**Three-way CEE power distributor with cable**

**Who and why**
- Site electricians, workshops and event crews often have one red 16 A outlet and three machines.
- They need a portable splitter: one plug on a cable, three lidded sockets.

**Electrical**
- 400 V three-phase, 50 Hz, 16 A in total for hours at a time. The feeding outlet already has a 16 A breaker.
- IEC 60309-2, 16 A, five poles, 6 h:
  - four 5 mm pins and a 7 mm earth pin on a 26.5 mm circle, 37 mm engagement
  - plug shroud 56.1 mm outside, 48.8 mm inside; key 6 mm wide, 4.9 mm high
  - socket bore 57.5 mm, insert 46.4 mm
- Earth connects first and parts last.

**Use**
- Outdoors, IP44, −25 to +40 °C; it gets dropped and kicked.
- Stands on the ground or hangs from a 10 mm hook, 40 N with plugs and cables.
- Lids open at least 90° with 4 N or less at the edge, and shut by themselves.
- A plug can't be pulled out by accident: it holds against 100 N.
- Survives 25 N on an opened lid and 125 N pushing a plug home.
- The cable slips less than 2 mm under 80 N.
- An electrician can change a cable or socket with hand tools.

**Size and mass**
- Without cable and plug, lids shut: within 330 x 225 x 105 mm.
- At least 1.1 m of free cable.
- Under 1.6 kg complete.

**Business**
- 20,000 a year.
- Works cost €25 or less, cable included.
- We are a mid-sized maker of electrical fittings. Sheet metal, stamping, turning, milling, plastics moulding, assembly and electrical test are in house or close by. Regular suppliers cover castings, extrusions, rubber, wire forms, headed parts, printed prototypes, cable and fasteners.

The designer's answer:

**What the brief asks of the structure**

I add a fifth to the handling loads: 30 N on an open lid, 120 N on a locked plug, 150 N pushing a plug home. Hanging counts as 50 N. The supply has a breaker, so the box needs only parallel wiring, with no switch or fuse.

**1. Three walls for three sockets**

Each socket has a 75 mm square flange. Its screws stand on a 60 mm square, outside the 62 mm gasket, so no screw hole needs a seal.

- A row on one side needs 3 x 75 = 225 mm of wall, about 240 mm with corners. That is a box 60% longer, with all three cables dragging on one side.
- Sockets on top would turn their open mouths to the rain.
- One socket on each long side and one on an end fit a box of 150 x 94 x 80 mm. The cable takes the fourth wall.

The 94 mm width is a flange between two corner columns for the shell screws. Between the side sockets' terminal towers 94 - 2 x 11.7 = 71 mm stays free for wires.

**2. A plastic box, split through the socket axes**

A steel box has about 59,000 mm² of wall. At 1.2 mm it weighs 0.55 kg against about 0.2 kg in plastic, which takes the product past 1.6 kg, and it needs earthing. I choose flame-retardant impact polypropylene, which stays tough at −25 °C, with 3.5 mm sides and 3 mm top and floor.

A tub with a cover can't take a finished harness, because each socket goes in from outside through its own closed 52 mm opening. Two half shells meeting at the socket axes close round a harness already wired on the bench. Each flange then has two screws in each shell, which also tie the halves together.

**3. Seals that meet**

- Seam: a tongue presses 2 mm sponge cord to 1.4 mm, 30%. The cord's ends turn outward under the flange gaskets, so the seam has no open end.
- Flanges: 3 mm sponge rings are pressed to 2 mm, 33%. The flange rim then stands on the box and limits the squeeze.
- Plug: a 1.5 mm O-ring is pressed to 1.15 mm, 23%.

**4. Earth first, by sleeve length**

All live and earth pins reach equally far, so the sleeves set the order. Phase sleeves stand 20 mm ahead of their carrier, neutral 22.5 mm and earth 27.5 mm. Earth makes 5 mm before neutral, and neutral 2.5 mm before the phases.

Pins and sleeves are free-cutting brass. Each sleeve has four fingers with a land 0.2 mm under its pin's size, closed by a stainless ring spring, so contact force doesn't rest on the brass alone. A phase sleeve's fingers have a section of about 16 mm², or 1 A/mm².

One glass-filled PA6 V0 terminal carrier serves all three sockets and the plug. One mould makes 80,000 a year, which serves the cost aim.

**5. The lid is also the lock**

A separate latch would add pieces to every socket. Instead, the lid's hook falls behind a lug on the plug.

- Hook: 12 x 3.2 mm, at most 4.7 mm free. Bending is 120 x 4.7 / 20.5 = 28 MPa in PA6.
- Spring: 1.2 mm stainless wire, about 0.8 N mm per degree, 70° preload. At the tab, 78 mm from the hinge, that is 56 / 78 = 0.7 N shut and 162 / 78 = 2.1 N fully open.
- Stop: the arm meets the hinge block at 132°. The stop's lever is only 3.4 mm, so 30 N at the tab becomes 30 x 78 / 3.4 = 690 N at the hinge. This sizes the 4 mm stainless pin.

**6. Cable: 1.5 or 2.5 mm²**

H07RN-F rubber cable suits a building site. With 1.5 mm² cores it loses 3 x 16² x 0.0133 x 1.5 = 15 W at full load. They carry 10.7 A/mm², so the cable must lie uncoiled. Nobody on a busy site will see to that, and a coil left beside the outlet can overheat and burn. The need is missed: the cores must be 2.5 mm², which lose about 9 W at 6.4 A/mm², but cost more and add about 70 g of copper. That cable is sold from 13.3 to 17 mm thick, and takes an M25 gland and a wider neck, collet, seal and nut on the plug. The way of its cores has still to be worked out: the plug must give the earth core a bend of at least 7.3 mm radius, and the links in the box must be laid afresh round the thicker cores, out of a finger's reach. The model still has the 1.5 mm² cable and can't be released until this is changed. The short links between sockets are 2.5 mm².

The 1.5 mm² cable is sold from 11.2 to 14.4 mm thick. A screwed saddle in the plug would hold it but not seal it. A nut with a cone drives eight toothed fingers into the sheath, and the same collet presses a rubber seal. The box end uses a bought M20 gland.

**7. How the pieces are made at 20,000 a year**

- Shells, end cover, socket bodies, lids, carriers, pin plate, shroud, grip, collet and nut: injection moulding. It asks for draft, even walls and cored lumps. Milling or printing up to 80,000 of a shape a year would not serve the cost aim.
- Pins and sleeves: turned from bar, cross-drilled and tapped; sleeves also reamed and slit.
- Hinge pins: cold headed, then slotted and knurled.
- Springs: formed from stainless wire.
- Gaskets: die cut from EPDM sponge.
- Cable seal: moulded rubber.
- Bought: screws, M20 gland, O-ring, sponge cord, cable and ferrules.

**8. Wire first, close last**

1. Load each socket carrier with sleeves, terminal screws and ring springs; screw it to the socket body.
2. Hold lid and spring between the ears and press in the hinge pin.
3. Add gaskets to the sockets and to the end cover with its gland.
4. Build the plug front: pins and terminal screws in their carrier, shroud, pin plate, central screw, O-ring.
5. Thread nut, collet, seal and grip onto the cable and pass it through the box gland. Wire the plug, the first socket and the links.
6. Close the plug with two screws and tighten its nut.
7. Lay the cords in the upper shell's groove and close the shells while the flanges stand off; drive four shell screws, then sixteen flange screws. Tighten the box gland.
8. Test continuity, phase order, insulation and lid return.

**9. Check against the brief**

- Size: met, 294 x 200 x 91 mm over eye and shut lids.
- Mass: 1.35 kg with 1.5 mm² cores. Cores of 2.5 mm² add 70 g of copper and about as much rubber, which makes about 1.5 kg; sheaths differ in thickness, so this is to be weighed with the chosen cable.
- Free cable: met, 1.27 m between box gland and plug nut.
- Lids: met by calculation, 132° and 0.7 to 2.1 N.
- Mating: the faces follow the given sizes; gauges must confirm the moulded parts.
- Earth first and last: met, by 5 mm over neutral and 7.5 mm over the phases.
- 16 A for hours: missed, as 1.5 mm² cores bear it only with the cable uncoiled; to be tested with 2.5 mm² cores, tightly coiled at +40 °C.
- IP44: to be tested. The lid shuts on a plain rim without a gasket, which keeps it light to open but makes this the doubtful place. If water gets in, the lid needs a gasket and a spring that presses it within the 4 N.
- −25 to +40 °C and drops: to be tested, above all the PA6 lids in the cold; should they crack, an impact-modified grade must replace theirs.
- Locked plug, 100 N: to be tested; the hook sees 28 MPa at 120 N.
- Opened lid, 25 N: to be tested. At 30 N the thin cheeks round the hinge pin carry about 45 MPa, close to what moist PA6 bears. Should they give, the lid's cheeks, about 2 mm thick, must be thickened, with a shorter coil or a wider hinge.
- Plug pushed home, 125 N: to be tested. At 150 N the carrier screw's 5 mm of full thread sees about 150 / (π x 2.9 x 5) = 3.3 MPa.
- Cable slip: to be tested.
- Hanging, 40 N: to be tested; the eye's root bends at about 11 MPa under 50 N. Polypropylene creeps, so the test must be a lasting one at +40 °C; an eye that sags needs a thicker root.
- Hook and ground: met, the eye's hole is 12.5 mm for the 10 mm hook, and four feet stand 80 x 118 mm apart.
- Service: met with screwdriver, spanner, wire stripper and crimping tool. Screws that form threads in plastic bear only a limited number of reopenings.
- Works cost: not costed; pieces, cable, assembly and test must be priced and summed against €25 before release. The shared carrier, three equal sockets and moulded threads serve it; the 2.5 mm² cable adds to it.
- Volume: the moulds, bar work and wire forming suit 20,000 a year.

design.py (build123d, millimetres) builds the pieces and their assembly, and ends with product, the parts list, where each made piece names the folder of its shop programs. Its other words: bodies: what moves as one, the first standing still; joins: how the copies of a body hold; joints: a tree, each at 0 in the pose drawn; stops: copies that meet at the end of a range; springs: their two ends; order: each copy with the way it comes from, and how far; show: about six seconds of the product at work; yearly: how many are made in a year; spec: the ratings, loads, sizes and flows of such a product; aside: pushed off its place meanwhile; harnesses: wires and cables with their ends, holds and runs, cut to length. Part 1 of 2:

FILE: design.py
"""Three-way CEE power distributor, 400 V 16 A, with cable and plug."""
from math import acos, atan2, cos, degrees, hypot, radians, sin, tan

from build123d import *


draft = 1
slope = tan(radians(0.6))  # draft of bores, barrels and posts
gate_room = 0.6  # left free in front of a gate's stub

# Box: two half shells that meet at the height of the sockets' axes
box_w, box_l, half_h, box_r = 94, 150, 40, 5
wall, top_t = 3.5, 3
foot_d, foot_h, foot_x, foot_y = 12, 5, 40, 59
notch_x, notch_y, notch_step, ledge_h, boss_h, screw_seat = 39.5, 65.5, 2, 6, 20, 4.5
corner_x, corner_y = 42.8, 70
flute, round_screw = (notch_x, notch_y), (corner_x - 1.8, corner_y - 1.8)
side_pad, end_pad, pad_h = 92, 76, 38.5
groove_x, groove_w, groove_l, groove_deep = 42, 6, 94, 5
pocket_w, pockets = 7.5, [(3, 7), (9, 22), (23.6, 29.6), (31.2, 41), (42.6, 48.5)]
eye_w, eye_t, eye_d, eye_y, eye_apex, eye_r, eye_shoulder = 82, 3, 12.5, 149, 198, 26, 116
opening_d, side_pilot, end_pilot, eye_rib = 52, 11, 13, 3.9
tongue_w, tongue_h, cord_d, cord_groove, cord_room, cord_end = 1.4, 1.6, 2, 1.9, 1.4, 28.5

# Thread-forming screws: size, length, pilot hole, clearance hole
flange_screw, flange_screw_l, flange_pilot, flange_hole = 3.9, 16, 3.1, 4.4
small_screw, small_screw_l, carrier_screw_l, small_pilot, small_hole = 2.9, 16, 9.5, 2.3, 3.3

# Mating faces: IEC 60309-2, 16 A, 3P+N+E, 6 h
pole_r, engage, pin_d, earth_d = 13.25, 37, 5, 7
shroud_d, shroud_bore, key_w, key_h = 56.1, 48.8, 6, 4.9
socket_bore, insert_d = 57.5, 46.4
key_y = shroud_d / 2 + key_h - key_w / 2  # centre of the key's round crest and of the keyway
keyway_w, keyway_outside = 7.8, 10.8  # at the socket's mouth
poles = {net: -90 - 72 * k for k, net in enumerate(["PE", "L1", "L2", "L3", "N"])}

# Socket: z runs outward from the flange's back, y points up
flange, flange_r, flange_t, centres, sink_d, sink_deep = 75, 5, 9.5, 60, 8, 2.7
plate_t, rim_t, gasket_d, gasket_t, gasket_room, pilot_l = 2.5, 1.8, 62, 3, 2, 2
gasket_sunk = (gasket_room - gasket_t) / 2
barrel_d, lead_in = 61.3, 0.6
mouth, carrier_z = flange_t + engage, flange_t - plate_t
hinge_y, hinge_z, ear_r, ear_x, slot_x, slot_z, ramp_y = 40, 32.5, 5.8, 18.2, 13, 26.6, 35.3
hinge_d, hinge_l, hinge_head_d, hinge_head_h, hinge_slot, hinge_knurl = 4, 34.5, 6.8, 1.6, 1, 3
cover_t, gland_d, gland_thread = 4.8, 20, 9

# Lid, in the socket's frame
lid_d, skirt_z, lid_edge, lid_top, tab_y, tab_r = 65.3, 43.3, 49.4, 52.9, 32, 6.2
panel_w, panel_h, panel_z, rim_line_r = 29, 22, 51.7, 30.4
knuckle_r, arm_x, web_x, arm_y, web_y, lid_swing = 6, 12.6, 11.8, 28.5, 31.5, 132
hook_y, hook_w, hook_t, hook_l = 26.3, 12, 3.2, 5.3
skirt_flare, skirt_drop = 0.4, 0.3
wire_d, coil_r, coil_turns, coil_pitch, preload = 1.2, 4.15, 16, 1.25, 70
leg_from, leg_to, body_leg, lid_leg, tail_angle, tail_bend, tail_l = -10, 255, 7, 15.1, 3, 2.5, 20
coil_sweep = 360 * (coil_turns - 1) + leg_to - leg_from
coil_l = coil_pitch * coil_sweep / 360
nest_r, nest_x, nest_lip = coil_r + wire_d / 2 + 0.25, coil_l / 2 + wire_d / 2 + 0.2, 3

# Contacts: z = 0 at the terminal carrier's face, tails toward +z
tail_d, tail_len, entry_d, entry_deep, terminal_z, terminal_screw, terminal_l = 9, 17, 4, 11.5, 12, 3, 6
sleeve_d, phase_l, neutral_lead, earth_lead, slit_w, slit_l = 7.4, 20, 2.5, 7.5, 0.6, 20
# IEC 60309-2: earth makes first, then neutral, then the phases
sleeve_l = {net: phase_l + {"PE": earth_lead, "N": neutral_lead}.get(net, 0) for net in poles}
flare, flare_l, land_l, relief_l = 0.4, 1.1, 3.6, 1.5
ring_pitch, ring_turns, ring_at, ring_sunk, ring_w = 0.55, 3, 2.6, 0.1, 2.4
edge_break, pin_nose = 0.3, 1.5
carrier_d, tower_wall, spigot_d, spigot_l, cup_floor, rib_w = 48, 1.5, 6.5, 5, 2, 2.8

# Plug: z runs from the shroud's mouth toward the cable, y points to the lug
key_l, key_nose, collar_r, waist_r, waist_z, grip_r, grip_end = 9, 1.2, 32, 26.5, 62, 22.5, 96
bump_y, bump_r, bump_l = 31, 6, 3
lug_w, lug_y, lug_top, lug_z = 5.5, 38, 2, 87
lug_from, lug_sweep = 71, 100
nut_d, nut_l, nut_tip_d, nut_travel = 43, 32.5, 32, 2.5
plug_screws = [(side * 21, 3) for side in (-1, 1)]  # 3 off the middle, to clear the live terminals
screw_ear_r, pin_collar_h = 4.1, 1
pin_seat = engage + 2 * plate_t
boss_d, boss_z, oring_bore, oring_d, oring_room = 5.5, pin_seat + 3.6, 53, 1.5, 1.15
neck_d, neck_pitch, neck_l, nut_relief, cone_angle = 36, 2, 18.5, 1.5, 35
collet_z, collet_l, collet_bore_r, finger_t, jaw_r = 106, 20.5, 9.8, 1.6, 9.6
seal_d, seal_t, seal_room, lip_l = 23.6, 2, 1.6, 5

# Cable H07RN-F 5G1.5, laid from the box in a coil to the plug. It is sold 11.2 to 14.4 thick, and the plug takes all of these
cable_d, cable_hole, cable_bite, cable_l = 11.2, 15.5, 0.4, 1290
hank_x, hank_y, hank_r, hank_from, hank_step, hank_points = 80, 335, 60, 140, -51, 17


def polar(r, angle):
    return r * cos(radians(angle)), r * sin(radians(angle))


def revolved(*profile):
    """A solid of revolution about z, from (radius, z) corners."""
    with BuildPart() as body:
        with BuildSketch(Plane.XZ):
            Polygon(*profile, align=None)
        revolve(axis=Axis.Z)
    return body.part


def post(d, root, tip):
    """A drafted post or core pin, d across at its root."""
    return revolved((0, root), (d / 2, root), (d / 2 - abs(tip - root) * slope, tip), (0, tip))


def tube(d, bore, root, tip):
    """A tube whose wall thins toward its tip."""
    lean = abs(tip - root) * slope
    return revolved((bore / 2, root), (d / 2, root), (d / 2 - lean, tip), (bore / 2 + lean, tip))


def tangent(point, r, side):
    """Where a line from a (y, z) point touches the circle r round the hinge."""
    dy, dz = point[0] - hinge_y, point[1] - hinge_z
    y, z = polar(r, degrees(atan2(dz, dy) + side * acos(r / hypot(dy, dz))))
    return hinge_y + y, hinge_z + z


def shell_body(inset, height, notch):
    """A drafted body inside the shell's outline, with its corners notched from (x, y) outward."""
    with BuildPart() as body:
        with BuildSketch() as plan:
            Rectangle(box_w - 2 * inset, 2 * (notch[1] - inset))
            Rectangle(2 * (notch[0] - inset), box_l - 2 * inset)
            fillet(plan.vertices(), 1.5 if inset else 2.5)
        extrude(amount=height, taper=draft)
    return body.part


walls = [Plane((0, 0, 0), (-sin(a), cos(a), 0), (cos(a), sin(a), 0)).offset(reach / 2)
         for a, reach in zip(map(radians, (0, 90, 180, 270)), (box_w, box_l, box_w, box_l))]


def half_shell():
    """The seam lies at z = 0. The screws' heads sit at -y, their bosses at +y."""
    ceiling = half_h - top_t
    with BuildPart() as shell:
        add(shell_body(0, half_h, flute))
        fillet(shell.edges().group_by(Axis.Z)[-1], 0.6)
        with BuildSketch():  # a second, small flute at each corner
            with GridLocations(box_w, 2 * notch_y, 2, 2):
                RectangleRounded(2 * notch_step, 2 * notch_step, 0.8)
        extrude(amount=half_h, taper=-draft, mode=Mode.SUBTRACT)
        for side, height in ((-1, ledge_h), (1, boss_h)):
            with BuildSketch():
                with Locations((0, side * (box_l / 2 - 10))):
                    RectangleRounded(box_w, 20, box_r)
            extrude(amount=height, taper=draft)
        for face, width in zip(walls, (side_pad, end_pad) * 2):
            with BuildSketch(face):
                RectangleRounded(width, 2 * pad_h, 2)
                split(bisect_by=Plane.XZ, keep=Keep.BOTTOM)
            extrude(amount=-2)
        add(shell_body(wall, ceiling, flute), mode=Mode.SUBTRACT)
        for keep, height in ((Keep.TOP, ledge_h), (Keep.BOTTOM, boss_h)):
            add(shell_body(wall, height - top_t, round_screw).split(Plane.XZ, keep), mode=Mode.SUBTRACT)
        # Walls round the blind grooves and pockets
        first, last = pockets[0][0], pockets[-1][1]
        with BuildSketch(Plane.XY.offset(ceiling)):
            with GridLocations(2 * groove_x - 2, 0, 2, 1):
                RectangleRounded(groove_w + 3, groove_l + 5, 2)
            with Locations((0, (first + last) / 2)):
                RectangleRounded(pocket_w + 5, last - first + 5, 2)
        extrude(amount=-groove_deep, taper=draft)
        # Bosses for the flange screws
        for face, deep in zip(walls, (side_pilot, end_pilot) * 2):
            with BuildSketch(face * Location((0, centres / 2, -deep - 2), (-draft, 0, 0))):
                with GridLocations(centres, 0, 2, 1):
                    Circle(4)
                    Trapezoid(8.3, ceiling + 0.5 - centres / 2, 90 - draft, rotation=180, align=(Align.CENTER, Align.MAX))
            extrude(amount=deep, dir=face.z_dir)
        with BuildSketch(Plane.XY.offset(half_h)):
            with GridLocations(2 * groove_x, 0, 2, 1):
                SlotOverall(groove_l, groove_w, rotation=90)
            for start, end in pockets:
                with Locations((0, (start + end) / 2)):
                    RectangleRounded(pocket_w, end - start, 0.6)
        extrude(amount=-groove_deep, taper=draft, mode=Mode.SUBTRACT)
        for face in walls:
            add(face * post(opening_d, 0, -wall - 1), mode=Mode.SUBTRACT)
            add(flange_cores(face), mode=Mode.SUBTRACT)
        with Locations((-corner_x, -corner_y), (corner_x, -corner_y)):
            add([post(6, ledge_h, screw_seat), post(small_hole + 0.1, screw_seat, 0)], mode=Mode.SUBTRACT)
        with Locations((-corner_x, corner_y), (corner_x, corner_y)):
            add(post(small_pilot + 0.1, 0, boss_h - 4), mode=Mode.SUBTRACT)
    return shell.part


def flange_cores(face):
    """Pilot holes of one wall; in the end walls a pocket over each keeps the boss thin."""
    at_end = abs(face.z_dir.Y) > 0.5
    with BuildPart() as cores:
        with BuildSketch(face):
            with Locations((-centres / 2, centres / 2), (centres / 2, centres / 2)):
                Circle(flange_pilot / 2 + 0.05)
                if at_end:
                    with Locations((0, 5)):
                        RectangleRounded(4, 3.4, 0.8)
        extrude(amount=-(end_pilot if at_end else side_pilot), taper=0.6)
    return cores.part


def seam_line():
    """A quarter of the seal's way. It passes inside the corner screw, and both ends turn out to meet a flange's gasket."""
    x, y, inner_x, inner_y = (size - wall / 2 for size in (box_w / 2, box_l / 2, *round_screw))
    with BuildLine() as line:
        FilletPolyline((box_w / 2, cord_end), (x, cord_end), (x, inner_y), (inner_x, inner_y), (inner_x, y), (cord_end, y), (cord_end, box_l / 2), radius=1.5)
    return line.wire()


def seam_band(width):
    """The plan of the tongue or of its groove."""
    with BuildSketch() as band:
        trace(seam_line(), width)
        mirror(about=Plane.XZ)
        mirror(about=Plane.YZ)
    return band.sketch


def make_seam_cord():
    """Bought sponge cord, which the tongue presses into the groove."""
    way = seam_line()
    with BuildPart() as cord:
        with BuildSketch(Plane(way @ 0, z_dir=way % 0)):
            Circle(cord_d / 2)
        sweep(path=way)
    return cord.part


def make_upper_shell():
    with BuildPart() as shell:
        add(half_shell())
        extrude(seam_band(cord_groove), tongue_h + cord_room, (0, 0, 1), mode=Mode.SUBTRACT)
    return shell.part


floor = half_h + foot_h
eye_face = Plane((0, -box_l / 2, floor - eye_t), (1, 0, 0), (0, slope, 1))


def make_lower_shell():
    """Drawn like the upper shell, floor uppermost: the eye points to -y. Its underside is."""
    with BuildPart() as eye:
        with BuildSketch(Plane.XY.offset(floor)) as outline:
            root, neck = box_l / 2 - 6, end_pad / 2 - 3
            half = [(neck, -root), (neck, -box_l / 2 - 6), (eye_w / 2, -box_l / 2 - 16), (eye_w / 2, -eye_shoulder), (0, -eye_apex)]
            Polygon(*half, *[(-x, y) for x, y in half[-2::-1]], align=None)
            fillet(outline.vertices().sort_by(Axis.Y)[0], eye_r)
            fillet([v for v in outline.vertices() if abs(v.X) > eye_w / 2 - 1], 15)
        extrude(amount=-eye_t - 1, dir=(0, 0, 1))
        split(bisect_by=eye_face)
        with Locations((0, -eye_y, floor)):
            Cylinder(eye_d / 2, 3 * eye_t, mode=Mode.SUBTRACT)
        with BuildSketch(Plane.XY.offset(floor)):
            with Locations((0, -root - eye_rib / 2)):
                Rectangle(2 * neck, eye_rib)
        extrude(amount=-foot_h - 1, taper=-draft)
    with BuildPart() as shell:
        add(half_shell())
        extrude(seam_band(tongue_w), tongue_h, (0, 0, -1))
        add(eye.part)
        with GridLocations(2 * foot_x, 2 * foot_y, 2, 2):
            add(tube(foot_d, foot_d - 5, half_h, floor))
    return shell.part


def flange_plate(thickness, hollow):
    """The square flange. Its rim and four posts stand on the box and limit the gasket's squeeze."""
    with BuildPart() as plate:
        with BuildSketch():
            RectangleRounded(flange, flange, flange_r)
        extrude(amount=thickness, taper=draft)
        fillet(plate.edges().group_by(Axis.Z)[-1], 1.5)
        with BuildSketch():
            RectangleRounded(flange - 2 * rim_t, flange - 2 * rim_t, flange_r - rim_t)
        extrude(amount=hollow, taper=draft, mode=Mode.SUBTRACT)
        with GridLocations(centres, centres, 2, 2):
            add(post(sink_d + 0.4, hollow, 0))
            add(post(flange_hole + 0.1, 0, thickness), mode=Mode.SUBTRACT)
    return plate.part


def gasket_seat(root, tip):
    """The ring that presses the gasket, and the pilot that centres gasket and flange in the box's opening."""
    return [tube(opening_d + 8, opening_d + 2, root, gasket_room), tube(opening_d - 0.6, opening_d - 3.2, root, tip)]


def make_end_cover():
    """Shuts the fourth opening; ribs tie the cable gland's boss to the pilot."""
    inside, tip = cover_t - plate_t, cover_t - gland_thread
    with BuildPart() as cover:
        add([flange_plate(cover_t, inside), *gasket_seat(inside, tip), post(gland_d + 6, inside, tip)])
        with BuildSketch(Plane.XY.offset(inside)):
            with PolarLocations(opening_d / 2 - 8, 8):
                Rectangle(14, 1.6)
        extrude(amount=tip - inside, taper=draft)
        Cylinder(gland_d / 2, 2 * gland_thread, mode=Mode.SUBTRACT)  # M20 x 1.5 for the gland
    return cover.part


def make_gasket():
    with BuildPart() as gasket:
        with BuildSketch():
            Circle(gasket_d / 2)
            Circle(opening_d / 2, mode=Mode.SUBTRACT)
        extrude(amount=gasket_t)
    return gasket.part


ramp_top = tangent((ramp_y, flange_t), ear_r, 1)


def hinge_block():
    """Two ears and the hollow ramp behind them, whose edge stops the lid."""
    rise = (ramp_top[0] - ramp_y) / (ramp_top[1] - flange_t)
    roof = lambda z: ramp_y - 2.5 + rise * (z - flange_t)
    with BuildPart() as slot:
        with BuildSketch(Plane.YZ):
            Polygon((20, 12), (roof(12), 12), (roof(slot_z - 0.7), slot_z - 0.7), (roof(slot_z) + 1.2, slot_z), (50, slot_z), (50, 40), (20, 40), align=None)
        extrude(amount=ear_x, both=True)
        with BuildSketch(Plane.XY.offset(12)):
            Polygon((-slot_x + 0.15, 0), (slot_x - 0.15, 0), (slot_x - 0.15, 60), (-slot_x + 0.15, 60), align=None)
        extrude(amount=30, taper=-0.6, mode=Mode.INTERSECT)
    with BuildPart() as block:
        with BuildSketch(Plane.YZ):
            Polygon((20, flange_t), (ramp_y, flange_t), ramp_top, (hinge_y, hinge_z + ear_r), (20, hinge_z + ear_r), align=None)
            with Locations((hinge_y, hinge_z)):
                Circle(ear_r)
        extrude(amount=ear_x + 1, both=True)
        with BuildSketch(Plane.XY.offset(flange_t)):
            Rectangle(2 * ear_x + 0.4, 120)
        extrude(amount=engage, taper=0.6, mode=Mode.INTERSECT)
        fillet([e for e in block.edges() if abs(e.center().X) > 1 and e.center().Y > 21 and e.center().Z > flange_t + 1], 1)
        add(slot.part, mode=Mode.SUBTRACT)
        # Pad on which the lid spring's tail bears
        with BuildSketch(Plane.XY.offset(flange_t + plate_t)):
            with Locations((spring_tail.X + 1, spring_tail.Y - wire_d / 2 + 0.05)):
                Rectangle(6, 6, align=(Align.CENTER, Align.MAX))
        extrude(amount=5.5, taper=0.6)
    return block.part


def hinge_cores():
    """The pin's holes: its shank slides through both, and its knurl bites under the head."""
    seat = ear_x - hinge_head_h
    with BuildPart() as cores:
        with Locations(on_hinge):
            add(revolved((0, 0), (hinge_d / 2 + 0.06, 0), (hinge_d / 2 + 0.06, seat), (hinge_head_d / 2 + 0.15, seat),
                         (hinge_head_d / 2 + 0.2, ear_x + 1), (0, ear_x + 1)))
            add(revolved((0, 0), (hinge_d / 2 + 0.05, 0), (hinge_d / 2 + 0.05, 1 - seat), (hinge_d / 2 + 0.7, -ear_x - 1), (0, -ear_x - 1)))
    return cores.part


insert_top = mouth - 1
entries = [(polar(pole_r, angle), earth_d if net == "PE" else pin_d, carrier_z + sleeve_l[net] + 0.3)
           for net, angle in poles.items()]


def entry_cores():
    """The holes that lead a plug's pins to the sleeves."""
    return [Pos(place) * revolved((0, end), (d / 2 + 0.4, end), (d / 2 + 0.6, insert_top - 1), (d / 2 + 1.5, insert_top), (0, insert_top)) for place, d, end in entries]


def key_section(width):
    """The round-topped section of the IEC 60309-2 key, of its groove."""
    with BuildSketch() as section:
        SlotCenterPoint((0, -socket_bore / 2), (0, -key_y), width)
    return section.sketch


def make_socket_body():
    lean, hollow = engage * slope / 2, flange_t - sink_deep - 2
    with BuildPart() as label:
        add(post(barrel_d + 2 * lean + 0.4, flange_t, mouth))
        with BuildSketch(Plane.YZ):
            with Locations((0, 27)):
                RectangleRounded(27, 23, 2)
        extrude(amount=-barrel_d, mode=Mode.INTERSECT)
    with BuildPart() as body:
        add(flange_plate(flange_t, hollow))
        with GridLocations(centres, centres, 2, 2):
            add(post(sink_d, flange_t, flange_t - sink_deep), mode=Mode.SUBTRACT)
        # The flange is cored from behind, and a ring presses the gasket
        with BuildSketch(Plane.XY.offset(hollow)) as cross:
            Rectangle(flange - 2 * rim_t - 1, centres - 12)
            Rectangle(centres - 12, flange - 2 * rim_t - 1)
            fillet(cross.vertices(), 2)
        extrude(amount=carrier_z - hollow, taper=draft, mode=Mode.SUBTRACT)
        add(gasket_seat(carrier_z, -pilot_l))
        with BuildSketch(Plane.XY.offset(carrier_z)):
            with Locations((0, -carrier_d / 2 - 1.2)):
                Rectangle(rib_w, 5.6)
        extrude(amount=-plate_t)
        # Barrel with its keyway
        add(post(barrel_d + 2 * lean, flange_t, mouth))
        add([label.part, hinge_block()])
        with BuildSketch(Plane.XY.offset(mouth)):
            add(key_section(keyway_outside))
        extrude(amount=-engage, taper=-0.6)
        add(post(socket_bore + 2 * lean, mouth, flange_t), mode=Mode.SUBTRACT)
        with BuildSketch(Plane.XY.offset(mouth)):
            add(key_section(keyway_w))
        extrude(amount=-engage, taper=0.6, mode=Mode.SUBTRACT)
        chamfer(body.faces().sort_by(Axis.Z)[-1].inner_wires()[0].edges(), lead_in)  # leads a plug and its key in
        add(hinge_cores(), mode=Mode.SUBTRACT)
        with BuildSketch(Plane.XY.offset(slot_z - 6)):  # cores in the ears
            with Locations((0, ramp_y - 4.8)), GridLocations(ear_x + slot_x, 0, 2, 1):
                RectangleRounded(1.8, 5.2, 0.6)
        extrude(amount=carrier_z - slot_z + 6, taper=-0.6, mode=Mode.SUBTRACT)
        # Insert with a chamber for each sleeve
        add(revolved((0, flange_t), (insert_d / 2 + lean, flange_t), (insert_d / 2 - lean, insert_top - 1), (insert_d / 2 - lean - 1, insert_top), (0, insert_top)))
        with BuildSketch(Plane.XY.offset(carrier_z)) as chambers:
            Circle(insert_d / 2 - 2)
            Circle(spigot_d / 2 + 0.3, mode=Mode.SUBTRACT)
            with PolarLocations(insert_d / 4, 5, 90):
                Rectangle(insert_d / 2, 1.4, mode=Mode.SUBTRACT)
            fillet(chambers.vertices(), 1)
        extrude(amount=insert_top - plate_t - carrier_z, taper=0.6, mode=Mode.SUBTRACT)
        add([Pos(place) * post(d + 4.2, insert_top - plate_t, end) for place, d, end in entries])
        add(entry_cores(), mode=Mode.SUBTRACT)
        add(post(spigot_d, carrier_z, carrier_z - spigot_l + 0.2))
        add([post(small_pilot + 0.1, carrier_z - spigot_l, carrier_z + 4), post(4.6, insert_top, carrier_z + 6)], mode=Mode.SUBTRACT)
    return body.part


arm_root, arm_crest = (arm_y, lid_edge + 0.6), (lid_d / 2 - 0.5, lid_edge)
arm_top = tangent(arm_crest, knuckle_r, -1)
on_hinge = Location((0, hinge_y, hinge_z), (0, 90, 0))


def spring_nest():
    """The room for the coil in the lid's knuckle, open downward and under the ramp."""
    with BuildPart() as nest:
        with BuildSketch(Plane.YZ):
            with Locations((hinge_y, hinge_z)):
                Circle(nest_r)
                Trapezoid(2 * nest_r + 0.25, 8, 90 - draft, rotation=-90, align=(Align.CENTER, Align.MAX))
            with Locations((hinge_y + nest_lip, hinge_z)):
                Rectangle(8 + nest_lip, knuckle_r + 1, align=Align.MAX)
        extrude(amount=nest_x + 1, both=True)
        with BuildSketch(Plane.XZ.offset(8 - hinge_y)):
            with Locations((0, hinge_z)):
                Rectangle(2 * nest_x + 0.3, 20)
        extrude(amount=-14, taper=0.6, mode=Mode.INTERSECT)
    return nest.part


def leg_slot():
    """The spring's lid leg lies in the arm, and bears on the top of the skirt."""
    end = spring_tip.Z + 0.6
    with BuildPart() as slot:
        with BuildSketch(Plane.YZ.offset(-arm_x)):
            Polygon((web_y, end), (web_y, end - 7), (web_y + 3.4, end - 7), (web_y + wire_d + 0.4, end), align=None)
        extrude(amount=arm_x + spring_tip.X + wire_d / 2 + 0.4, dir=(1, 0, 0), taper=0.6)
    return slot.part


def skirt_room(d, y):
    """The skirt rises as it swings past the barrel's rim, so its inside flares and lies low."""
    return Pos(0, y - skirt_drop) * revolved((0, skirt_z), (d / 2 + skirt_flare, skirt_z), (d / 2, mouth), (0, mouth))


def make_lid():
    sag = lid_top - lid_edge
    dome_r = ((lid_d / 2) ** 2 + sag ** 2) / (2 * sag)
    with BuildPart() as cap:
        with BuildSketch(Plane.XY.offset(skirt_z)) as outline:
            Circle(lid_d / 2)
            with Locations((0, -tab_y)):
                Circle(tab_r)
            fillet([v for v in outline.vertices() if -lid_d / 2 < v.Y < -20 and abs(v.X) < 10], 6)
        extrude(amount=lid_top - skirt_z + 1, taper=draft)
        with Locations((0, 0, lid_top - dome_r)):
            Sphere(dome_r, rotation=(90, 0, 0), mode=Mode.INTERSECT)
        fillet(cap.faces().filter_by(GeomType.SPHERE).edges(), 1.2)
        with Locations((0, 0, lid_top - rim_line_r ** 2 / (2 * dome_r) + 0.2)):  # fine line inside the rim
            Torus(rim_line_r, 0.5, mode=Mode.SUBTRACT)
    with BuildPart() as lid:
        add(cap.part)
        with BuildSketch(Plane.YZ):
            Polygon(arm_root, (arm_y - 1.2, lid_edge - 1), (hinge_y + 2, hinge_z + 3.5), arm_top, arm_crest, align=None)
            with Locations((hinge_y, hinge_z)):
                Circle(knuckle_r)
        extrude(amount=arm_x, both=True)
        with BuildSketch(Plane.YZ):  # web under the arm
            Polygon((arm_y - 1, lid_edge - 0.5), (arm_y - 1, skirt_z), (web_y, skirt_z), (hinge_y - 2.5, hinge_z + 4.5), (hinge_y + 1, hinge_z + 5.8), align=None)
        extrude(amount=web_x, both=True)
        # Inside the skirt, a land shuts on the rim of barrel and keyway
        add([skirt_room(barrel_d + 0.9, 0), skirt_room(keyway_outside + 0.9, -key_y),
             revolved((0, mouth), (socket_bore / 2 - 1.5, mouth), (socket_bore / 2 - 3, mouth + 1.5), (15, panel_z - 2.2), (0, panel_z - 2.2))],
            mode=Mode.SUBTRACT)
        with BuildSketch(Plane.XY.offset(panel_z)):
            Rectangle(panel_w, panel_h)
        extrude(amount=2, mode=Mode.SUBTRACT)
        # Hook that falls behind a plug's lug
        with BuildSketch(Plane.XY.offset(skirt_z + hook_l + 0.2)):
            with Locations((0, -hook_y)):
                RectangleRounded(hook_w, hook_t, 0.5)
        extrude(amount=-hook_l, taper=draft)
        add([spring_nest(), leg_slot()], mode=Mode.SUBTRACT)
        with Locations(on_hinge):
            Cylinder(hinge_d / 2 + 0.12, 2 * arm_x, mode=Mode.SUBTRACT)
    return lid.part


def spring_point(angle, along, x):
    """A point on the coil's tangent at an angle from the socket's axis."""
    z, y = polar(coil_r, angle)
    dz, dy = polar(along, angle + 90)
    return Vector(x, hinge_y + y + dy, hinge_z + z + dz)


spring_knee = spring_point(leg_from, -body_leg, coil_l / 2)
spring_tail = spring_knee - Vector(0, *polar(tail_l, 90 - tail_angle))
spring_tip = spring_point(leg_to, lid_leg, -coil_l / 2)


def make_lid_spring():
    """Torsion spring: its tail presses on the barrel under the ramp, its other leg on the lid's skirt."""
    start = spring_point(leg_from, 0, coil_l / 2)
    axis = Plane((coil_l / 2, hinge_y, hinge_z), start - Vector(coil_l / 2, hinge_y, hinge_z), (-1, 0, 0))
    coil = axis * Edge.make_helix(coil_pitch, coil_l, coil_r)
    with BuildPart() as spring:
        with BuildLine() as path:
            FilletPolyline(spring_tail, spring_knee, start, radius=tail_bend)
            add(coil)
            Line(coil @ 1, spring_tip)
        with BuildSketch(Plane(spring_tail, z_dir=spring_knee - spring_tail)):
            Circle(wire_d / 2)
        sweep(path=path.wire(), transition=Transition.TRANSFORMED)
    return spring.part


hinge_outline = [(0, -hinge_l), (hinge_d / 2 - 0.8, -hinge_l), (hinge_d / 2, 1.5 - hinge_l), (hinge_d / 2, -hinge_knurl - 0.3),
                 (hinge_d / 2 + 0.1, -hinge_knurl), (hinge_d / 2 + 0.1, 0), (hinge_head_d / 2, 0),
                 (hinge_head_d / 2, hinge_head_h - 0.3), (hinge_head_d / 2 - 0.3, hinge_head_h), (0, hinge_head_h)]


def make_hinge_pin():
    """The knurl under the head is drawn plain."""
    with BuildPart() as pin:
        add(revolved(*hinge_outline))
        with Locations((0, 0, hinge_head_h)):
            Box(hinge_head_d, hinge_slot, hinge_head_h, mode=Mode.SUBTRACT)
    return pin.part


tower_h, slot_floor = tail_len + 0.2 + tower_wall, terminal_z - 3.2


def tower_bore():
    return post(tail_d + 0.5, 0, tower_h - tower_wall)


def tower_slot():
    """The way to a terminal's screw."""
    with BuildPart() as slot:
        with BuildSketch(Plane.XY.offset(tower_h)):
            with Locations((tail_d / 2, 0)):
                Rectangle(7, 6.2)
        extrude(amount=slot_floor - tower_h, taper=0.6)
    return slot.part


def screw_ears(r):
    """A round-ended tongue from the plug's wall to each of its two screws."""
    with BuildSketch() as ears:
        with Locations(*[(x + x / abs(x), y) for x, y in plug_screws]):
            SlotCenterToCenter(2, 2 * r)
    return ears.sketch


def make_terminal_carrier():
    """Five towers hold the contacts' tails, in the sockets and in the plug."""
    with BuildPart() as carrier:
        add(post(carrier_d, 0, plate_t))
        add(post(spigot_d + 3.6, plate_t, spigot_l + cup_floor))
        add([post(spigot_d + 0.3, 0, spigot_l), post(small_hole + 0.1, 0, spigot_l + cup_floor)], mode=Mode.SUBTRACT)
        with PolarLocations(pole_r, 5, -90):
            add(post(tail_d + 2 * tower_wall + 0.4, plate_t, tower_h))
            add([tower_bore(), post(entry_d + 2, tower_h, tower_h - tower_wall), tower_slot()], mode=Mode.SUBTRACT)
        with BuildSketch():
            add(screw_ears(boss_d / 2 + 0.15))
            with Locations((0, -carrier_d / 2)):
                Rectangle(rib_w + 0.3, 3.8)
        extrude(amount=plate_t, mode=Mode.SUBTRACT)
    return carrier.part


def contact(nose):
    """A pin or sleeve: the given front outline, and a pillar terminal as its tail."""
    r, entry = tail_d / 2, entry_d / 2
    with BuildPart() as part:
        add(revolved(*nose, (r, edge_break), (r, tail_len - edge_break), (r - edge_break, tail_len), (entry + edge_break, tail_len),
                     (entry, tail_len - edge_break), (entry, tail_len - entry_deep), (0, tail_len - entry_deep - 0.6 * entry)))
        with Locations(Location((0, 0, terminal_z), (0, 90, 0))):
            Cylinder(terminal_screw / 2, r, align=(Align.CENTER, Align.CENTER, Align.MIN), mode=Mode.SUBTRACT)
    return part.part


pin_l = pin_seat - 0.5


def make_pin(d=pin_d):
    with BuildPart() as pin:
        add(contact([(0, -pin_l), (d / 2, -pin_l), (d / 2, 0), (tail_d / 2 - edge_break, 0)]))
        fillet(pin.edges().group_by(Axis.Z)[0], pin_nose)
    return pin.part


def make_earth_pin():
    return make_pin(earth_d)


def sleeve_sizes(net):
    """Outside, drilled bore, reamed land, relieved bore, length, and depths of the bore and the slits."""
    d, outside, relief = (earth_d, tail_d, 0.4) if net == "PE" else (pin_d, sleeve_d, 0.6)
    deep = sleeve_l[net] - 2
    return outside, d - 0.4, d - 0.2, d + relief, sleeve_l[net], deep, min(slit_l, deep - 0.5)


def make_sleeve(net="L1"):
    """Four fingers grip the pin on a land 0.2 under its size, behind a mouth of 20 degrees."""
    outside, drilled, land, relief, length, deep, slit = sleeve_sizes(net)
    r, z = outside / 2, -length
    nose = [(0, z + deep + 0.3 * drilled), (drilled / 2, z + deep), (relief / 2, z + deep), (relief / 2, z + land_l + relief_l), (land / 2, z + land_l),
            (land / 2, z + flare_l), (land / 2 + flare, z), (r - edge_break, z), (r, z + 0.5),
            (r, z + ring_at - ring_w / 2), (r - ring_sunk, z + ring_at - ring_w / 2), (r - ring_sunk, z + ring_at + ring_w / 2), (r, z + ring_at + ring_w / 2), (r, 0)]
    with BuildPart() as sleeve:
        add(contact(nose + [(tail_d / 2 - edge_break, 0)] * (net != "PE")))
        with BuildSketch(Plane.XY.offset(z)):
            Rectangle(2 * outside, slit_w)
            Rectangle(slit_w, 2 * outside)
        extrude(amount=slit, mode=Mode.SUBTRACT)
    return sleeve.part


def make_neutral_sleeve():
    return make_sleeve("N")


def make_earth_sleeve():
    return make_sleeve("PE")


def ring_sizes(earth):
    """Wire, coil radius and preload in degrees: enough to hold the IEC 60309-2 gauges of 4.8 and 6.8 with 2.5 and 5 N."""
    wire, wound = (0.5, 75) if earth else (0.4, 60)
    return wire, (tail_d if earth else sleeve_d) / 2 - ring_sunk + wire / 2 - 0.04, wound


def make_sleeve_spring(earth=False):
    """Three coils that close the sleeve's fingers."""
    wire, r, _ = ring_sizes(earth)
    with BuildPart() as ring:
        with BuildLine():
            coil = Helix(ring_pitch, ring_pitch * ring_turns, r, (0, 0, -ring_pitch * ring_turns / 2))
        with BuildSketch(Plane(coil @ 0, z_dir=coil % 0)):
            Circle(wire / 2)
        sweep(is_frenet=True)
    return ring.part


def make_earth_spring():
    return make_sleeve_spring(True)


def make_pin_plate():
    """The black floor of the plug, with a collar round each pin."""
    back = engage + plate_t
    with BuildPart() as plate:
        add([post(carrier_d + 0.1, back, engage), post(spigot_d + 0.05, back, pin_seat + spigot_l - 0.2)])
        add(post(small_pilot + 0.1, pin_seat + spigot_l, engage + 1.5), mode=Mode.SUBTRACT)
        for net, angle in poles.items():
            d = earth_d if net == "PE" else pin_d
            with Locations(polar(pole_r, angle)):
                add([post(tail_d + 1.2, back, pin_seat), post(d + 2.6, engage, engage - pin_collar_h)])
                add(post(d + 0.3, engage - pin_collar_h, pin_seat), mode=Mode.SUBTRACT)
        with BuildSketch(Plane.XY.offset(engage)):
            add(screw_ears(screw_ear_r + 0.15))
            with Locations((0, carrier_d / 2)):
                Rectangle(12, 2 * gate_room)
        extrude(amount=plate_t, mode=Mode.SUBTRACT)
    return plate.part


def make_shroud():
    """Its end seats on the grip's shoulder, with a step for the O-ring."""
    r, bore, lean = shroud_d / 2, shroud_bore / 2, engage * slope / 2
    ledge = engage + plate_t
    with BuildPart() as key:
        with BuildSketch(Plane.XY.offset(key_l)):
            add(key_section(key_w))
        extrude(amount=-key_l + 0.5, taper=0.6)
        chamfer(key.edges().group_by(Axis.Z)[0], key_nose)
        with BuildSketch(Plane.XZ.offset(r + key_h)):  # core in the key
            with Locations((0, key_l / 2 + 0.8)):
                SlotOverall(key_l - 4.5, 2.2, rotation=90)
        extrude(amount=-key_h, taper=draft, mode=Mode.SUBTRACT)
    with BuildPart() as shroud:
        add(revolved((bore + lean, 0), (r - lean, 0), (r + lean, engage), (r + lean + 0.05, pin_seat),
                     (bore - 3.4, pin_seat), (bore - 3.4, ledge), (bore - lean, ledge)))
        fillet(shroud.edges().group_by(Axis.Z)[0].sort_by(SortBy.RADIUS)[-1], 1.2)
        add(key.part)
        with BuildSketch(Plane.XY.offset(ledge)):
            add(screw_ears(screw_ear_r))
        extrude(amount=plate_t, both=True, taper=0.6)
        with BuildSketch(Plane.XY.offset(pin_seat)):
            Circle(r + 1)
            Circle(oring_bore / 2 - 0.1, mode=Mode.SUBTRACT)
        extrude(amount=-oring_room, mode=Mode.SUBTRACT)
        # Behind each ear a tube sheathes the screw past the live terminals
        with Locations(*plug_screws):
            add(post(boss_d, pin_seat, boss_z - 0.1))
            add([post(5.8, engage, ledge), post(small_hole + 0.1, ledge, boss_z)], mode=Mode.SUBTRACT)
    return shroud.part


neck_end, neck_bore = grip_end + neck_l, neck_d - 5.6
nut_z, collet_key_r = grip_end + nut_travel, neck_bore / 2 - 1.7


def grip_room():
    """The shroud's seat, the room for the cores between two screw bosses, a rib that keys the carrier, and the seal's ledge."""
    mouth_r, seat_r = shroud_d / 2 + 0.5, oring_bore / 2 - 1.2
    with BuildPart() as room:
        add(revolved((0, engage), (mouth_r, engage), (mouth_r - 0.1, pin_seat), (seat_r, pin_seat), (waist_r - 2.1, waist_z - 2),
                     (grip_r - 2.2, waist_z), (grip_r - 2.7, grip_end - 3), (neck_bore / 2 + 0.2, grip_end - 2.5), (neck_bore / 2, collet_z - plate_t),
                     (cable_hole / 2, collet_z - plate_t), (cable_hole / 2, collet_z), (0, collet_z)))
        with BuildSketch(Plane.XY.offset(engage)):
            with Locations((0, mouth_r - 0.2)):
                Rectangle(5, 2 * gate_room)
        extrude(amount=pin_seat - oring_room - engage, taper=draft)
        with BuildSketch(Plane.XY.offset(boss_z)):
            for x, y in plug_screws:
                with Locations(Location((x, y), degrees(atan2(y, x))) * Pos(4, 0)):
                    Rectangle(6, 3.6)
        extrude(amount=waist_z - boss_z, taper=-0.6, mode=Mode.SUBTRACT)
        with Locations(*plug_screws):
            add(post(boss_d + 2 * slope * (grip_end - boss_z), grip_end, boss_z), mode=Mode.SUBTRACT)
            add(post(small_pilot + 0.15, boss_z, waist_z - 2))
        with BuildSketch(Plane.XY.offset(pin_seat + 0.3)):
            with Locations((0, -carrier_d / 2 - 1.2)):
                Rectangle(rib_w, 5.6)
        extrude(amount=waist_z - pin_seat, taper=-0.6, mode=Mode.SUBTRACT)
    return room.part


def neck_room():
    """The collet's seat, with two ribs that keep it from turning."""
    with BuildPart() as room:
        add(post(neck_bore, neck_end, collet_z))
        with BuildSketch(Plane.XY.offset(collet_z)):
            with PolarLocations(collet_key_r + 2, 2, 90):
                Rectangle(4, rib_w)
        extrude(amount=5, taper=draft, mode=Mode.SUBTRACT)
    return room.part


def make_grip():
    # Lug for a socket's lid: a hollow ramp that rises from the grip without a step
    with BuildPart() as lug:
        with BuildSketch(Plane.YZ):
            with BuildLine():
                foot, crest = (grip_r - 0.6, lug_from), (lug_y, lug_z - lug_top)
                Polyline(crest, (lug_y, lug_z - 0.3), (foot[0], lug_z), foot)
                RadiusArc(foot, crest, lug_sweep)
            make_face()
        extrude(amount=lug_w, both=True)
        with BuildSketch(Plane.XZ.offset(1 - grip_r)):
            with Locations((0, lug_z - 10)):
                Rectangle(lug_w, 24)
        extrude(amount=grip_r - 2 - lug_y, taper=draft, mode=Mode.INTERSECT)
        with BuildSketch(Plane.XZ.offset(-lug_y)):
            with Locations((0, lug_z - lug_top - 8)):
                Rectangle(lug_w - 3.1, 16)
        extrude(amount=lug_y - grip_r - 0.6, taper=draft, mode=Mode.SUBTRACT)
        with Locations((0, lug_y, lug_z)):
            Box(lug_w - 3.1, 2, 4 * lug_top, mode=Mode.SUBTRACT)
    with BuildPart() as grip:
        with BuildSketch(Plane.XZ) as outline:
            with BuildLine():
                Polyline((collar_r, engage + bump_l), (collar_r, engage), (0, engage), (0, neck_end), (neck_d / 2, neck_end),
                         (neck_d / 2, grip_end), (grip_r - 0.3, grip_end - 0.3), (grip_r + 0.1, waist_z + 1.5), (waist_r, waist_z))
                RadiusArc((waist_r, waist_z), (collar_r, engage + bump_l), -90)
            make_face()
            fillet([v for v in outline.vertices() if v.X > neck_d / 2 + 1], 1)
        revolve(axis=Axis.Z)
        with BuildSketch(Plane.XY.offset(engage + 0.3)):
            with Locations((0, -bump_y)):
                Circle(bump_r)
        extrude(amount=bump_l - 0.5)
        add(lug.part)
        add([grip_room(), neck_room()], mode=Mode.SUBTRACT)
    return grip.part


def make_oring():
    with BuildPart() as ring:
        Torus((oring_bore + oring_d) / 2, oring_d / 2)
    return ring.part


bite_r = cable_d / 2 - cable_bite


def make_cable_seal():
    """A lip that stretches over the cable; the collet presses its collar onto the grip's ledge."""
    hole, top = cable_hole / 2, seal_t + lip_l
    with BuildPart() as seal:
        add(revolved((hole, 0), (seal_d / 2, 0), (seal_d / 2, seal_t), (hole + 1.2, seal_t), (bite_r + 1.1, top), (bite_r, top),
                     (bite_r, top - 1), (hole, seal_t - 0.5)))
    return seal.part


def collet_bore():
    """The recess for the seal's collar, and two steps of teeth that face the plug."""
    r, tooth = collet_bore_r, collet_l - 3
    return revolved((0, 0), (seal_d / 2 + 0.5, 0), (seal_d / 2 + 0.5, seal_room), (r, seal_room), (r - 0.8, tooth - 2), (bite_r + 0.3, tooth - 1.3),
                    (bite_r + 0.25, tooth), (bite_r, tooth), (bite_r, tooth + 1), (0, tooth + 1))


def make_collet():
    """Eight toothed fingers, which spring over a thick cable; the nut's cone drives them into the sheath."""
    foot, base, r = neck_bore / 2 - gate_room, seal_room + 2, collet_bore_r + finger_t
    with BuildPart() as collet:
        add(revolved((0, 0), (foot, 0), (foot - 0.05, base), (r, base), (jaw_r + 1, collet_l - 1 / tan(radians(cone_angle))), (jaw_r, collet_l),
                     (bite_r + 2, collet_l), (bite_r, collet_l - 2), (0, collet_l - 2)))
        add(collet_bore(), mode=Mode.SUBTRACT)
        with BuildSketch(Plane.XY.offset(collet_l)):
            with PolarLocations(8, 8):
                Rectangle(9, 1.7)
        extrude(amount=base + 0.5 - collet_l, taper=draft, mode=Mode.SUBTRACT)
        with BuildSketch(Plane.XY.offset(base)):
            with PolarLocations(collet_key_r + 1.8, 2, 90):
                Rectangle(4, rib_w + 0.5)
        extrude(amount=-base, taper=draft, mode=Mode.SUBTRACT)
    return collet.part


def make_gland_nut():
    """It stands on the thinnest cable, with its travel left to take up."""
    cone = lambda r: (r, collet_z + collet_l - nut_z + (jaw_r - r) / tan(radians(cone_angle)))
    mouth_r, mouth_z = cone(jaw_r + 3)
    with BuildPart() as nut:
        add(revolved((0, 0), (nut_d / 2, 0), (nut_d / 2 - 0.3, neck_l), (nut_tip_d / 2, nut_l), (0, nut_l)))
        fillet(nut.edges().group_by(Axis.Z)[-1], 3)
        with BuildSketch():
            RegularPolygon(nut_d / 2 + 0.1, 6, major_radius=False)
        extrude(amount=nut_l, taper=3, mode=Mode.INTERSECT)
        # The thread with its relief, and the cone that closes the collet
        add(revolved((0, 0), (neck_d / 2 + 0.4, 0), (neck_d / 2 + 0.3, nut_relief - 0.3), (neck_d / 2, nut_relief), (neck_d / 2, neck_l + 0.5),
                     (mouth_r + 2.2, nut_l - 2.8), (mouth_r + 1, nut_l - 2.8), (mouth_r + 0.8, mouth_z), (mouth_r, mouth_z),
                     cone(cable_hole / 2), (cable_hole / 2, nut_l), (0, nut_l)), mode=Mode.SUBTRACT)
    return nut.part


def make_cable_gland():
    """Bought gland M20 x 1.5, drawn as tightened on the cable."""
    with BuildPart() as gland:
        with BuildSketch():
            RegularPolygon(12, 6, major_radius=False)
        extrude(amount=4)
        with BuildSketch(Plane.XY.offset(9)):
            RegularPolygon(12, 6, major_radius=False)
        extrude(amount=9)
        add(revolved((0, -gland_thread), (gland_d / 2, -gland_thread), (gland_d / 2, 9), (11.8, 9), (11.8, 20), (8.5, 25), (0, 25)))
        Cylinder(cable_d / 2 - 0.2, 60, mode=Mode.SUBTRACT)
    return gland.part


def make_screw(d, length, head_d, head_h, point):
    """A bought pan-head screw with a cross recess."""
    with BuildPart() as screw:
        add(revolved((0, -length), (d / 2 - point / 2, -length), (d / 2, point - length), (d / 2, 0), (head_d / 2, 0), (head_d / 2, head_h), (0, head_h)))
        fillet(screw.edges().group_by(Axis.Z)[-1], head_h / 2)
        with BuildSketch(Plane.XY.offset(head_h)):
            Rectangle(head_d * 0.6, d / 4)
            Rectangle(d / 4, head_d * 0.6)
        extrude(amount=-head_h / 2, mode=Mode.SUBTRACT)
    return screw.part

# Places in the product
seam = Pos(0, 0, floor)
flip = Rot(180, 0, 0)
right, back, left, front = [seam * face.location for face in walls]
sockets = [right, front, left]
plug = Pos(202.5, 22.5, 37.8) * Rot(0, 0, -1.5) * Rot(-8, 0, 0) * Rot(0, -31, 0) * Rot(90, 180, 0)
socket_poles = [{net: s * Rot(0, 0, a) * Pos(pole_r, 0, carrier_z) * flip for net, a in poles.items()} for s in sockets]
plug_poles = {net: plug * Rot(0, 0, a) * Pos(pole_r, 0, pin_seat) for net, a in poles.items()}
live, phases = list(poles)[1:], list(poles)[1:4]
flange_holes = [Pos(x * centres / 2, y * centres / 2) for y in (-1, 1) for x in (-1, 1)]

if __name__ == "__main__":
    gasket, body, lid, spring, hinge_pin = make_gasket(), make_socket_body(), make_lid(), make_lid_spring(), make_hinge_pin()
    carrier, pin = make_terminal_carrier(), make_pin()
    sleeve, neutral_sleeve, earth_sleeve = make_sleeve(), make_neutral_sleeve(), make_earth_sleeve()
    ring, earth_ring, cord = make_sleeve_spring(), make_earth_spring(), make_seam_cord()
    big = make_screw(flange_screw, flange_screw_l, 7.4, 3.2, 3.1)
    small = make_screw(small_screw, small_screw_l, 5.5, 2.4, 2.3)
    short = make_screw(small_screw, carrier_screw_l, 5.5, 2.4, 2.3)
    terminal = make_screw(terminal_screw, terminal_l, 5.6, 2.4, 0.4)
    carriers = [s * Pos(0, 0, carrier_z) * Rot(0, 180, 0) for s in sockets] + [plug * Pos(0, 0, pin_seat)]
    # Every terminal screw stands as on one ferrule; on a twin ferrule it is 1 higher
    clamped = Location((terminal_l - 0.2, 0, terminal_z), (0, 90, 0))
    assembly = Compound(children=[
        seam * flip * make_lower_shell(),  # Lower shell-1
        seam * make_upper_shell(),  # Upper shell-1
        *[seam * Pos(0, 0, tongue_h + cord_room / 2) * Rot(a, b, 0) * cord for a in (0, 180) for b in (0, 180)],  # Seam cord
        *[seam * half * Pos(x, -corner_y, screw_seat) * small for half in (Pos(), flip) for x in (-corner_x, corner_x)],  # Shell screw
        *[s * Pos(0, 0, gasket_sunk) * gasket for s in sockets + [back]],  # Gasket
        *[s * body for s in sockets],  # Socket body
        *[s * lid for s in sockets],  # Lid
        *[s * spring for s in sockets],  # Lid spring
        *[s * on_hinge * Location((0, 0, ear_x - hinge_head_h), 80) * hinge_pin for s in sockets],  # Hinge pin
        *[s * hole * Pos(0, 0, flange_t - sink_deep) * big for s in sockets for hole in flange_holes],  # Flange screw
        *[back * hole * Pos(0, 0, cover_t) * big for hole in flange_holes],  # Flange screw
        back * make_end_cover(),  # End cover-1
        back * Pos(0, 0, cover_t) * make_cable_gland(),  # Cable gland-1
        *[c * carrier for c in carriers],  # Terminal carrier
        *[c * Pos(0, 0, spigot_l + cup_floor) * short for c in carriers],  # Carrier screw
        *[p[net] * sleeve for p in socket_poles for net in phases],  # Contact sleeve
        *[p["N"] * neutral_sleeve for p in socket_poles],  # Neutral sleeve
        *[p["PE"] * earth_sleeve for p in socket_poles],  # Earth sleeve
        *[p[net] * Pos(0, 0, ring_at - sleeve_l[net]) * ring for p in socket_poles for net in live],  # Sleeve spring
        *[p["PE"] * Pos(0, 0, ring_at - sleeve_l["PE"]) * earth_ring for p in socket_poles],  # Earth sleeve spring
        *[p[net] * clamped * terminal for p in socket_poles + [plug_poles] for net in poles],  # Terminal screw
        *[plug_poles[net] * pin for net in live],  # Contact pin
        plug_poles["PE"] * make_earth_pin(),  # Earth pin-1
        plug * make_pin_plate(),  # Pin plate-1
        plug * make_shroud(),  # Plug shroud-1
        plug * Pos(0, 0, pin_seat - oring_room / 2) * make_oring(),  # Plug O-ring-1
        plug * make_grip(),  # Plug grip-1
        *[plug * Pos(x, y, engage + plate_t) * flip * small for x, y in plug_screws],  # Plug screw
        plug * Pos(0, 0, collet_z + (seal_room - seal_t) / 2) * make_cable_seal(),  # Cable seal-1
        plug * Pos(0, 0, collet_z) * make_collet(),  # Collet-1
        plug * Pos(0, 0, nut_z) * make_gland_nut(),  # Gland nut-1
    ])


def at(place, x=0, y=0, z=0):
    return list((place * Pos(x, y, z)).position)


def way(place, x=0, y=0, z=0):
    return list((place * Pos(x, y, z)).position - place.position)


def copies(name, first, count):
    return [f"{name}-{first + k}" for k in range(count)]


def put(names, place, travel, **direction):
    return {"put": names, "from": way(place, **direction), "travel": travel}


def contacts_of(unit):
    """The five contacts of socket 0, 1 or 2, or of the plug (3), by net."""
    sleeves = [f"Earth sleeve-{unit + 1}", *copies("Contact sleeve", 3 * unit + 1, 3), f"Neutral sleeve-{unit + 1}"]
    return dict(zip(poles, ["Earth pin-1", *copies("Contact pin", 1, 4)] if unit == 3 else sleeves))


def rings_of(unit):
    return [f"Earth sleeve spring-{unit + 1}", *copies("Sleeve spring", 4 * unit + 1, 4)]


def carrier_steps(unit):
    """The contacts go into their carrier, and a screw into each terminal."""
    places = all_poles[unit]
    return [{"put": [f"Terminal carrier-{unit + 1}"]}, put(list(contacts_of(unit).values()), places["PE"], 20, z=-1),
            *[put([f"Terminal screw-{5 * unit + k + 1}"], places[net], 12, x=1) for k, net in enumerate(poles)]]


def socket_steps(unit):
    s, n = sockets[unit], unit + 1
    return [{"group": f"lid {n}", "steps": [
                {"put": [f"Lid-{n}"]},
                {**put([f"Lid spring-{n}"], s, 20, z=-1), "turn": {"at": at(s, *spring_tip), "axis": way(s, x=-1), "angle": 12}}]},
            {"group": f"socket {n}", "steps": [
                *carrier_steps(unit), put(rings_of(unit), s, 12, z=1), put([f"Socket body-{n}"], s, 45, z=1),
                put([f"Carrier screw-{n}"], s, 25, z=-1), put([f"@lid {n}"], s, 30, z=1), put([f"Hinge pin-{n}"], s, 45, x=1),
                put([f"Gasket-{n}"], s, 20, z=-1)]},
            put([f"@socket {n}"], s, 30, z=1)]


def flanged(unit):
    """The copies of socket 0, 1 or 2, or of the end cover (3)."""
    if unit == 3:
        return ["Gasket-4", "End cover-1", "Cable gland-1"]
    singles = ["Gasket", "Socket body", "Lid", "Lid spring", "Hinge pin", "Terminal carrier", "Carrier screw"]
    return [*[f"{name}-{unit + 1}" for name in singles], *contacts_of(unit).values(), *rings_of(unit), *copies("Terminal screw", 5 * unit + 1, 5)]


def made(name, material, finish, **more):
    return {name: {"folder": name.lower().replace(" ", "_"), "material": material, "finish": finish, **more}}


def thread(male, d, pitch, start, end):
    return [{"male": male, "d": d, "pitch": pitch, "from": start, "to": end}]


black, white, red = "#45454c plastic", "#e8e8e4 plastic", "#d8434a plastic"
cover_thread = thread(False, gland_d, 1.5, [0, 0, cover_t], [0, 0, cover_t - gland_thread])
neck_thread = thread(True, neck_d, neck_pitch, [0, 0, neck_end], [0, 0, grip_end + 1])
nut_thread = thread(False, neck_d, neck_pitch, [0, 0, nut_relief], [0, 0, neck_l + 0.5])
terminal_thread = thread(False, terminal_screw, 0.5, [tail_d / 2, 0, terminal_z], [entry_d / 2, 0, terminal_z])
colours = {"PE": "green-yellow", "L1": "brown", "L2": "black", "L3": "grey", "N": "blue"}
all_poles, units = socket_poles + [plug_poles], ["right", "front", "left", "plug"]
core_l = {"PE": 110, "L1": 72, "L2": 72, "L3": 60, "N": 66}  # lengths of the cable's cores in the box
link_l = {net: 90 if net == "N" else 100 for net in poles}
link_z = {"PE": 18, "L1": 28, "L2": 62, "L3": 68, "N": 30}  # heights at which the links cross the box
amps = {net: 16 * (net in phases) for net in poles}  # balanced load; under a one-phase load N carries 16 A

stand_off = {name: way(s, z=1.5) for k, s in enumerate(sockets + [back]) for name in flanged(k)}

hank = [Pos(hank_x, hank_y, 6 + 0.8 * k) * Pos(polar(hank_r, hank_from + k * hank_step)) for k in range(hank_points)]
cable_way = [[0, 160, 25], [0, 230, 6], [5, 290, 6], *map(at, hank), [190, 250, 12]]

harness = {
    "name": "Supply", "after": "@plug front",
    "ends": {**{f"{unit} {net}": {"on": contacts_of(k)[net], "by": "ferrule", "at": at(all_poles[k][net], z=tail_len), "out": way(all_poles[k][net], z=1)}
                for k, unit in enumerate(units) for net in poles},
             "box sheath": {"by": "strip", "at": [10, 44, 42], "along": [-0.4, 0.9, 0.1]},
             "plug sheath": {"by": "strip", "at": at(plug, z=grip_end), "along": way(plug, z=1)}},
    "holds": {"gland": {"by": "Cable gland-1", "at": at(back, z=cover_t + 15), "along": way(back, z=1)},
              "jaws": {"by": "Collet-1", "at": at(plug, z=collet_z + collet_l - 2.5), "along": way(plug, z=1), "after": "Gland nut-1"}},
    "runs": [["box sheath", 52, "gland"], ["gland", cable_l, *cable_way, "jaws"], ["jaws", 28, "plug sheath"],
             *[run for net in poles for run in (["plug sheath", 50 if net == "PE" else 42, f"plug {net}"],
                                                ["box sheath", core_l[net], f"right {net}"],
                                                [f"right {net}", link_l[net], [8, -28, link_z[net]], f"front {net}"],
                                                [f"front {net}", link_l[net], [-8, -28, link_z[net]], f"left {net}"])]],
    "cables": [{"kind": "5G1.5 H07RN-F rubber cable", "d": cable_d, "from": "plug sheath", "to": "box sheath",
                "cores": [[net, str(k + 1), str(k + 1), colours[net], amps[net]] for k, net in enumerate(poles)]}],
    "wires": [[net, f"{a}.{pa}", f"{b}.{pb}", f"{mm2} mm2 {colours[net]}", amps[net]] for k, net in enumerate(poles)
              for a, pa, b, pb, mm2 in ((f"plug {net}", 1, "plug sheath", k + 1, 1.5), ("box sheath", k + 1, f"right {net}", 1, 1.5),
                                        (f"right {net}", 1, f"front {net}", 1, 2.5), (f"front {net}", 1, f"left {net}", 1, 2.5))],
}

product = {
    "name": "CEE power distributor with cable",
    "yearly": 20000,
    "pieces": {
        # Upper shell, Lower shell and End cover: an impact copolymer of PP, V0, that stays tough at -25 C
        **made("Lower shell", "PP V0", black), **made("Upper shell", "PP V0", black),
        **made("End cover", "PP V0", black, threads=cover_thread),
        **made("Gasket", "foam", "black rubber"),  # closed-cell EPDM sponge
        **made("Socket body", "PA6 V0", white), **made("Lid", "PA6", red),
        **made("Lid spring", "stainless spring steel 301", "stainless steel", flexible=True),
        **made("Hinge pin", "stainless steel 304", "stainless steel"),
        **made("Terminal carrier", "PA6-GF30 V0", "black plastic"), **made("Pin plate", "PA6-GF30 V0", "black plastic"),
        **made("Contact sleeve", "brass C360", "brass", threads=terminal_thread),
        **made("Neutral sleeve", "brass C360", "brass", threads=terminal_thread),
        **made("Earth sleeve", "brass C360", "brass", threads=terminal_thread),
        **made("Contact pin", "brass C360", "brass", threads=terminal_thread),
        **made("Earth pin", "brass C360", "brass", threads=terminal_thread),
        **made("Sleeve spring", "stainless spring steel 301", "stainless steel", flexible=True),
        **made("Earth sleeve spring", "stainless spring steel 301", "stainless steel", flexible=True),
        **made("Plug shroud", "PA6 V0", red), **made("Plug grip", "PA6 V0", red, threads=neck_thread),
        **made("Gland nut", "PA6", "#dfe0e4 plastic", threads=nut_thread),
        **made("Collet", "PA6", white), **made("Cable seal", "rubber EPDM", "black rubber"),
        "Shell screw": {"bought": "TAPPING 2.9x16"}, "Plug screw": {"bought": "TAPPING 2.9x16"},
        "Carrier screw": {"bought": "TAPPING 2.9x9.5"}, "Flange screw": {"bought": "TAPPING 3.9x16"},
        "Terminal screw": {"bought": "ISO7045 M3x6"},
        "Seam cord": {"bought": f"closed-cell EPDM sponge cord {cord_d} mm, cut to length", "material": "foam", "finish": "black rubber", "grams": 0.1},
        "Plug O-ring": {"bought": f"ORING {oring_bore}x{oring_d}", "material": "rubber EPDM"},
        "Cable gland": {"bought": "cable gland M20 x 1.5 with strain relief, for 10 to 14.5 mm", "material": "PA6", "finish": "black plastic", "grams": 10,
                        "threads": thread(True, gland_d, 1.5, [0, 0, 0], [0, 0, -gland_thread])},
    },
    "bodies": {"box": [], **{f"{unit} lid": [f"Lid-{k + 1}"] for k, unit in enumerate(units[:3])}},
    "joins": [*[[f"Hinge pin-{n}", f"Socket body-{n}", "press"] for n in (1, 2, 3)],
              # Each coil springs over its sleeve's lip into a groove, and squeezes the fingers by its own preload
              *[[ring, sleeve, "clamp"] for k in range(3) for ring, sleeve in zip(rings_of(k), contacts_of(k).values())]],
    "joints": [{"name": f"{unit} lid", "type": "hinge", "on": "box", "moves": f"{unit} lid", "at": at(s, 0, hinge_y, hinge_z),
                "axis": way(s, x=-1), "range": [0, lid_swing]} for unit, s in zip(units, sockets)],
    "stops": [{"joint": f"{unit} lid", "at": end, "between": [f"Lid-{k + 1}", f"Socket body-{k + 1}"]}
              for k, unit in enumerate(units[:3]) for end in (0, lid_swing)],
    "springs": [{"copy": f"Lid spring-{k + 1}", "from": ["box", at(s, *spring_tail)], "to": [f"{units[k]} lid", at(s, *spring_tip)]}
                for k, s in enumerate(sockets)],
    "harnesses": [harness],
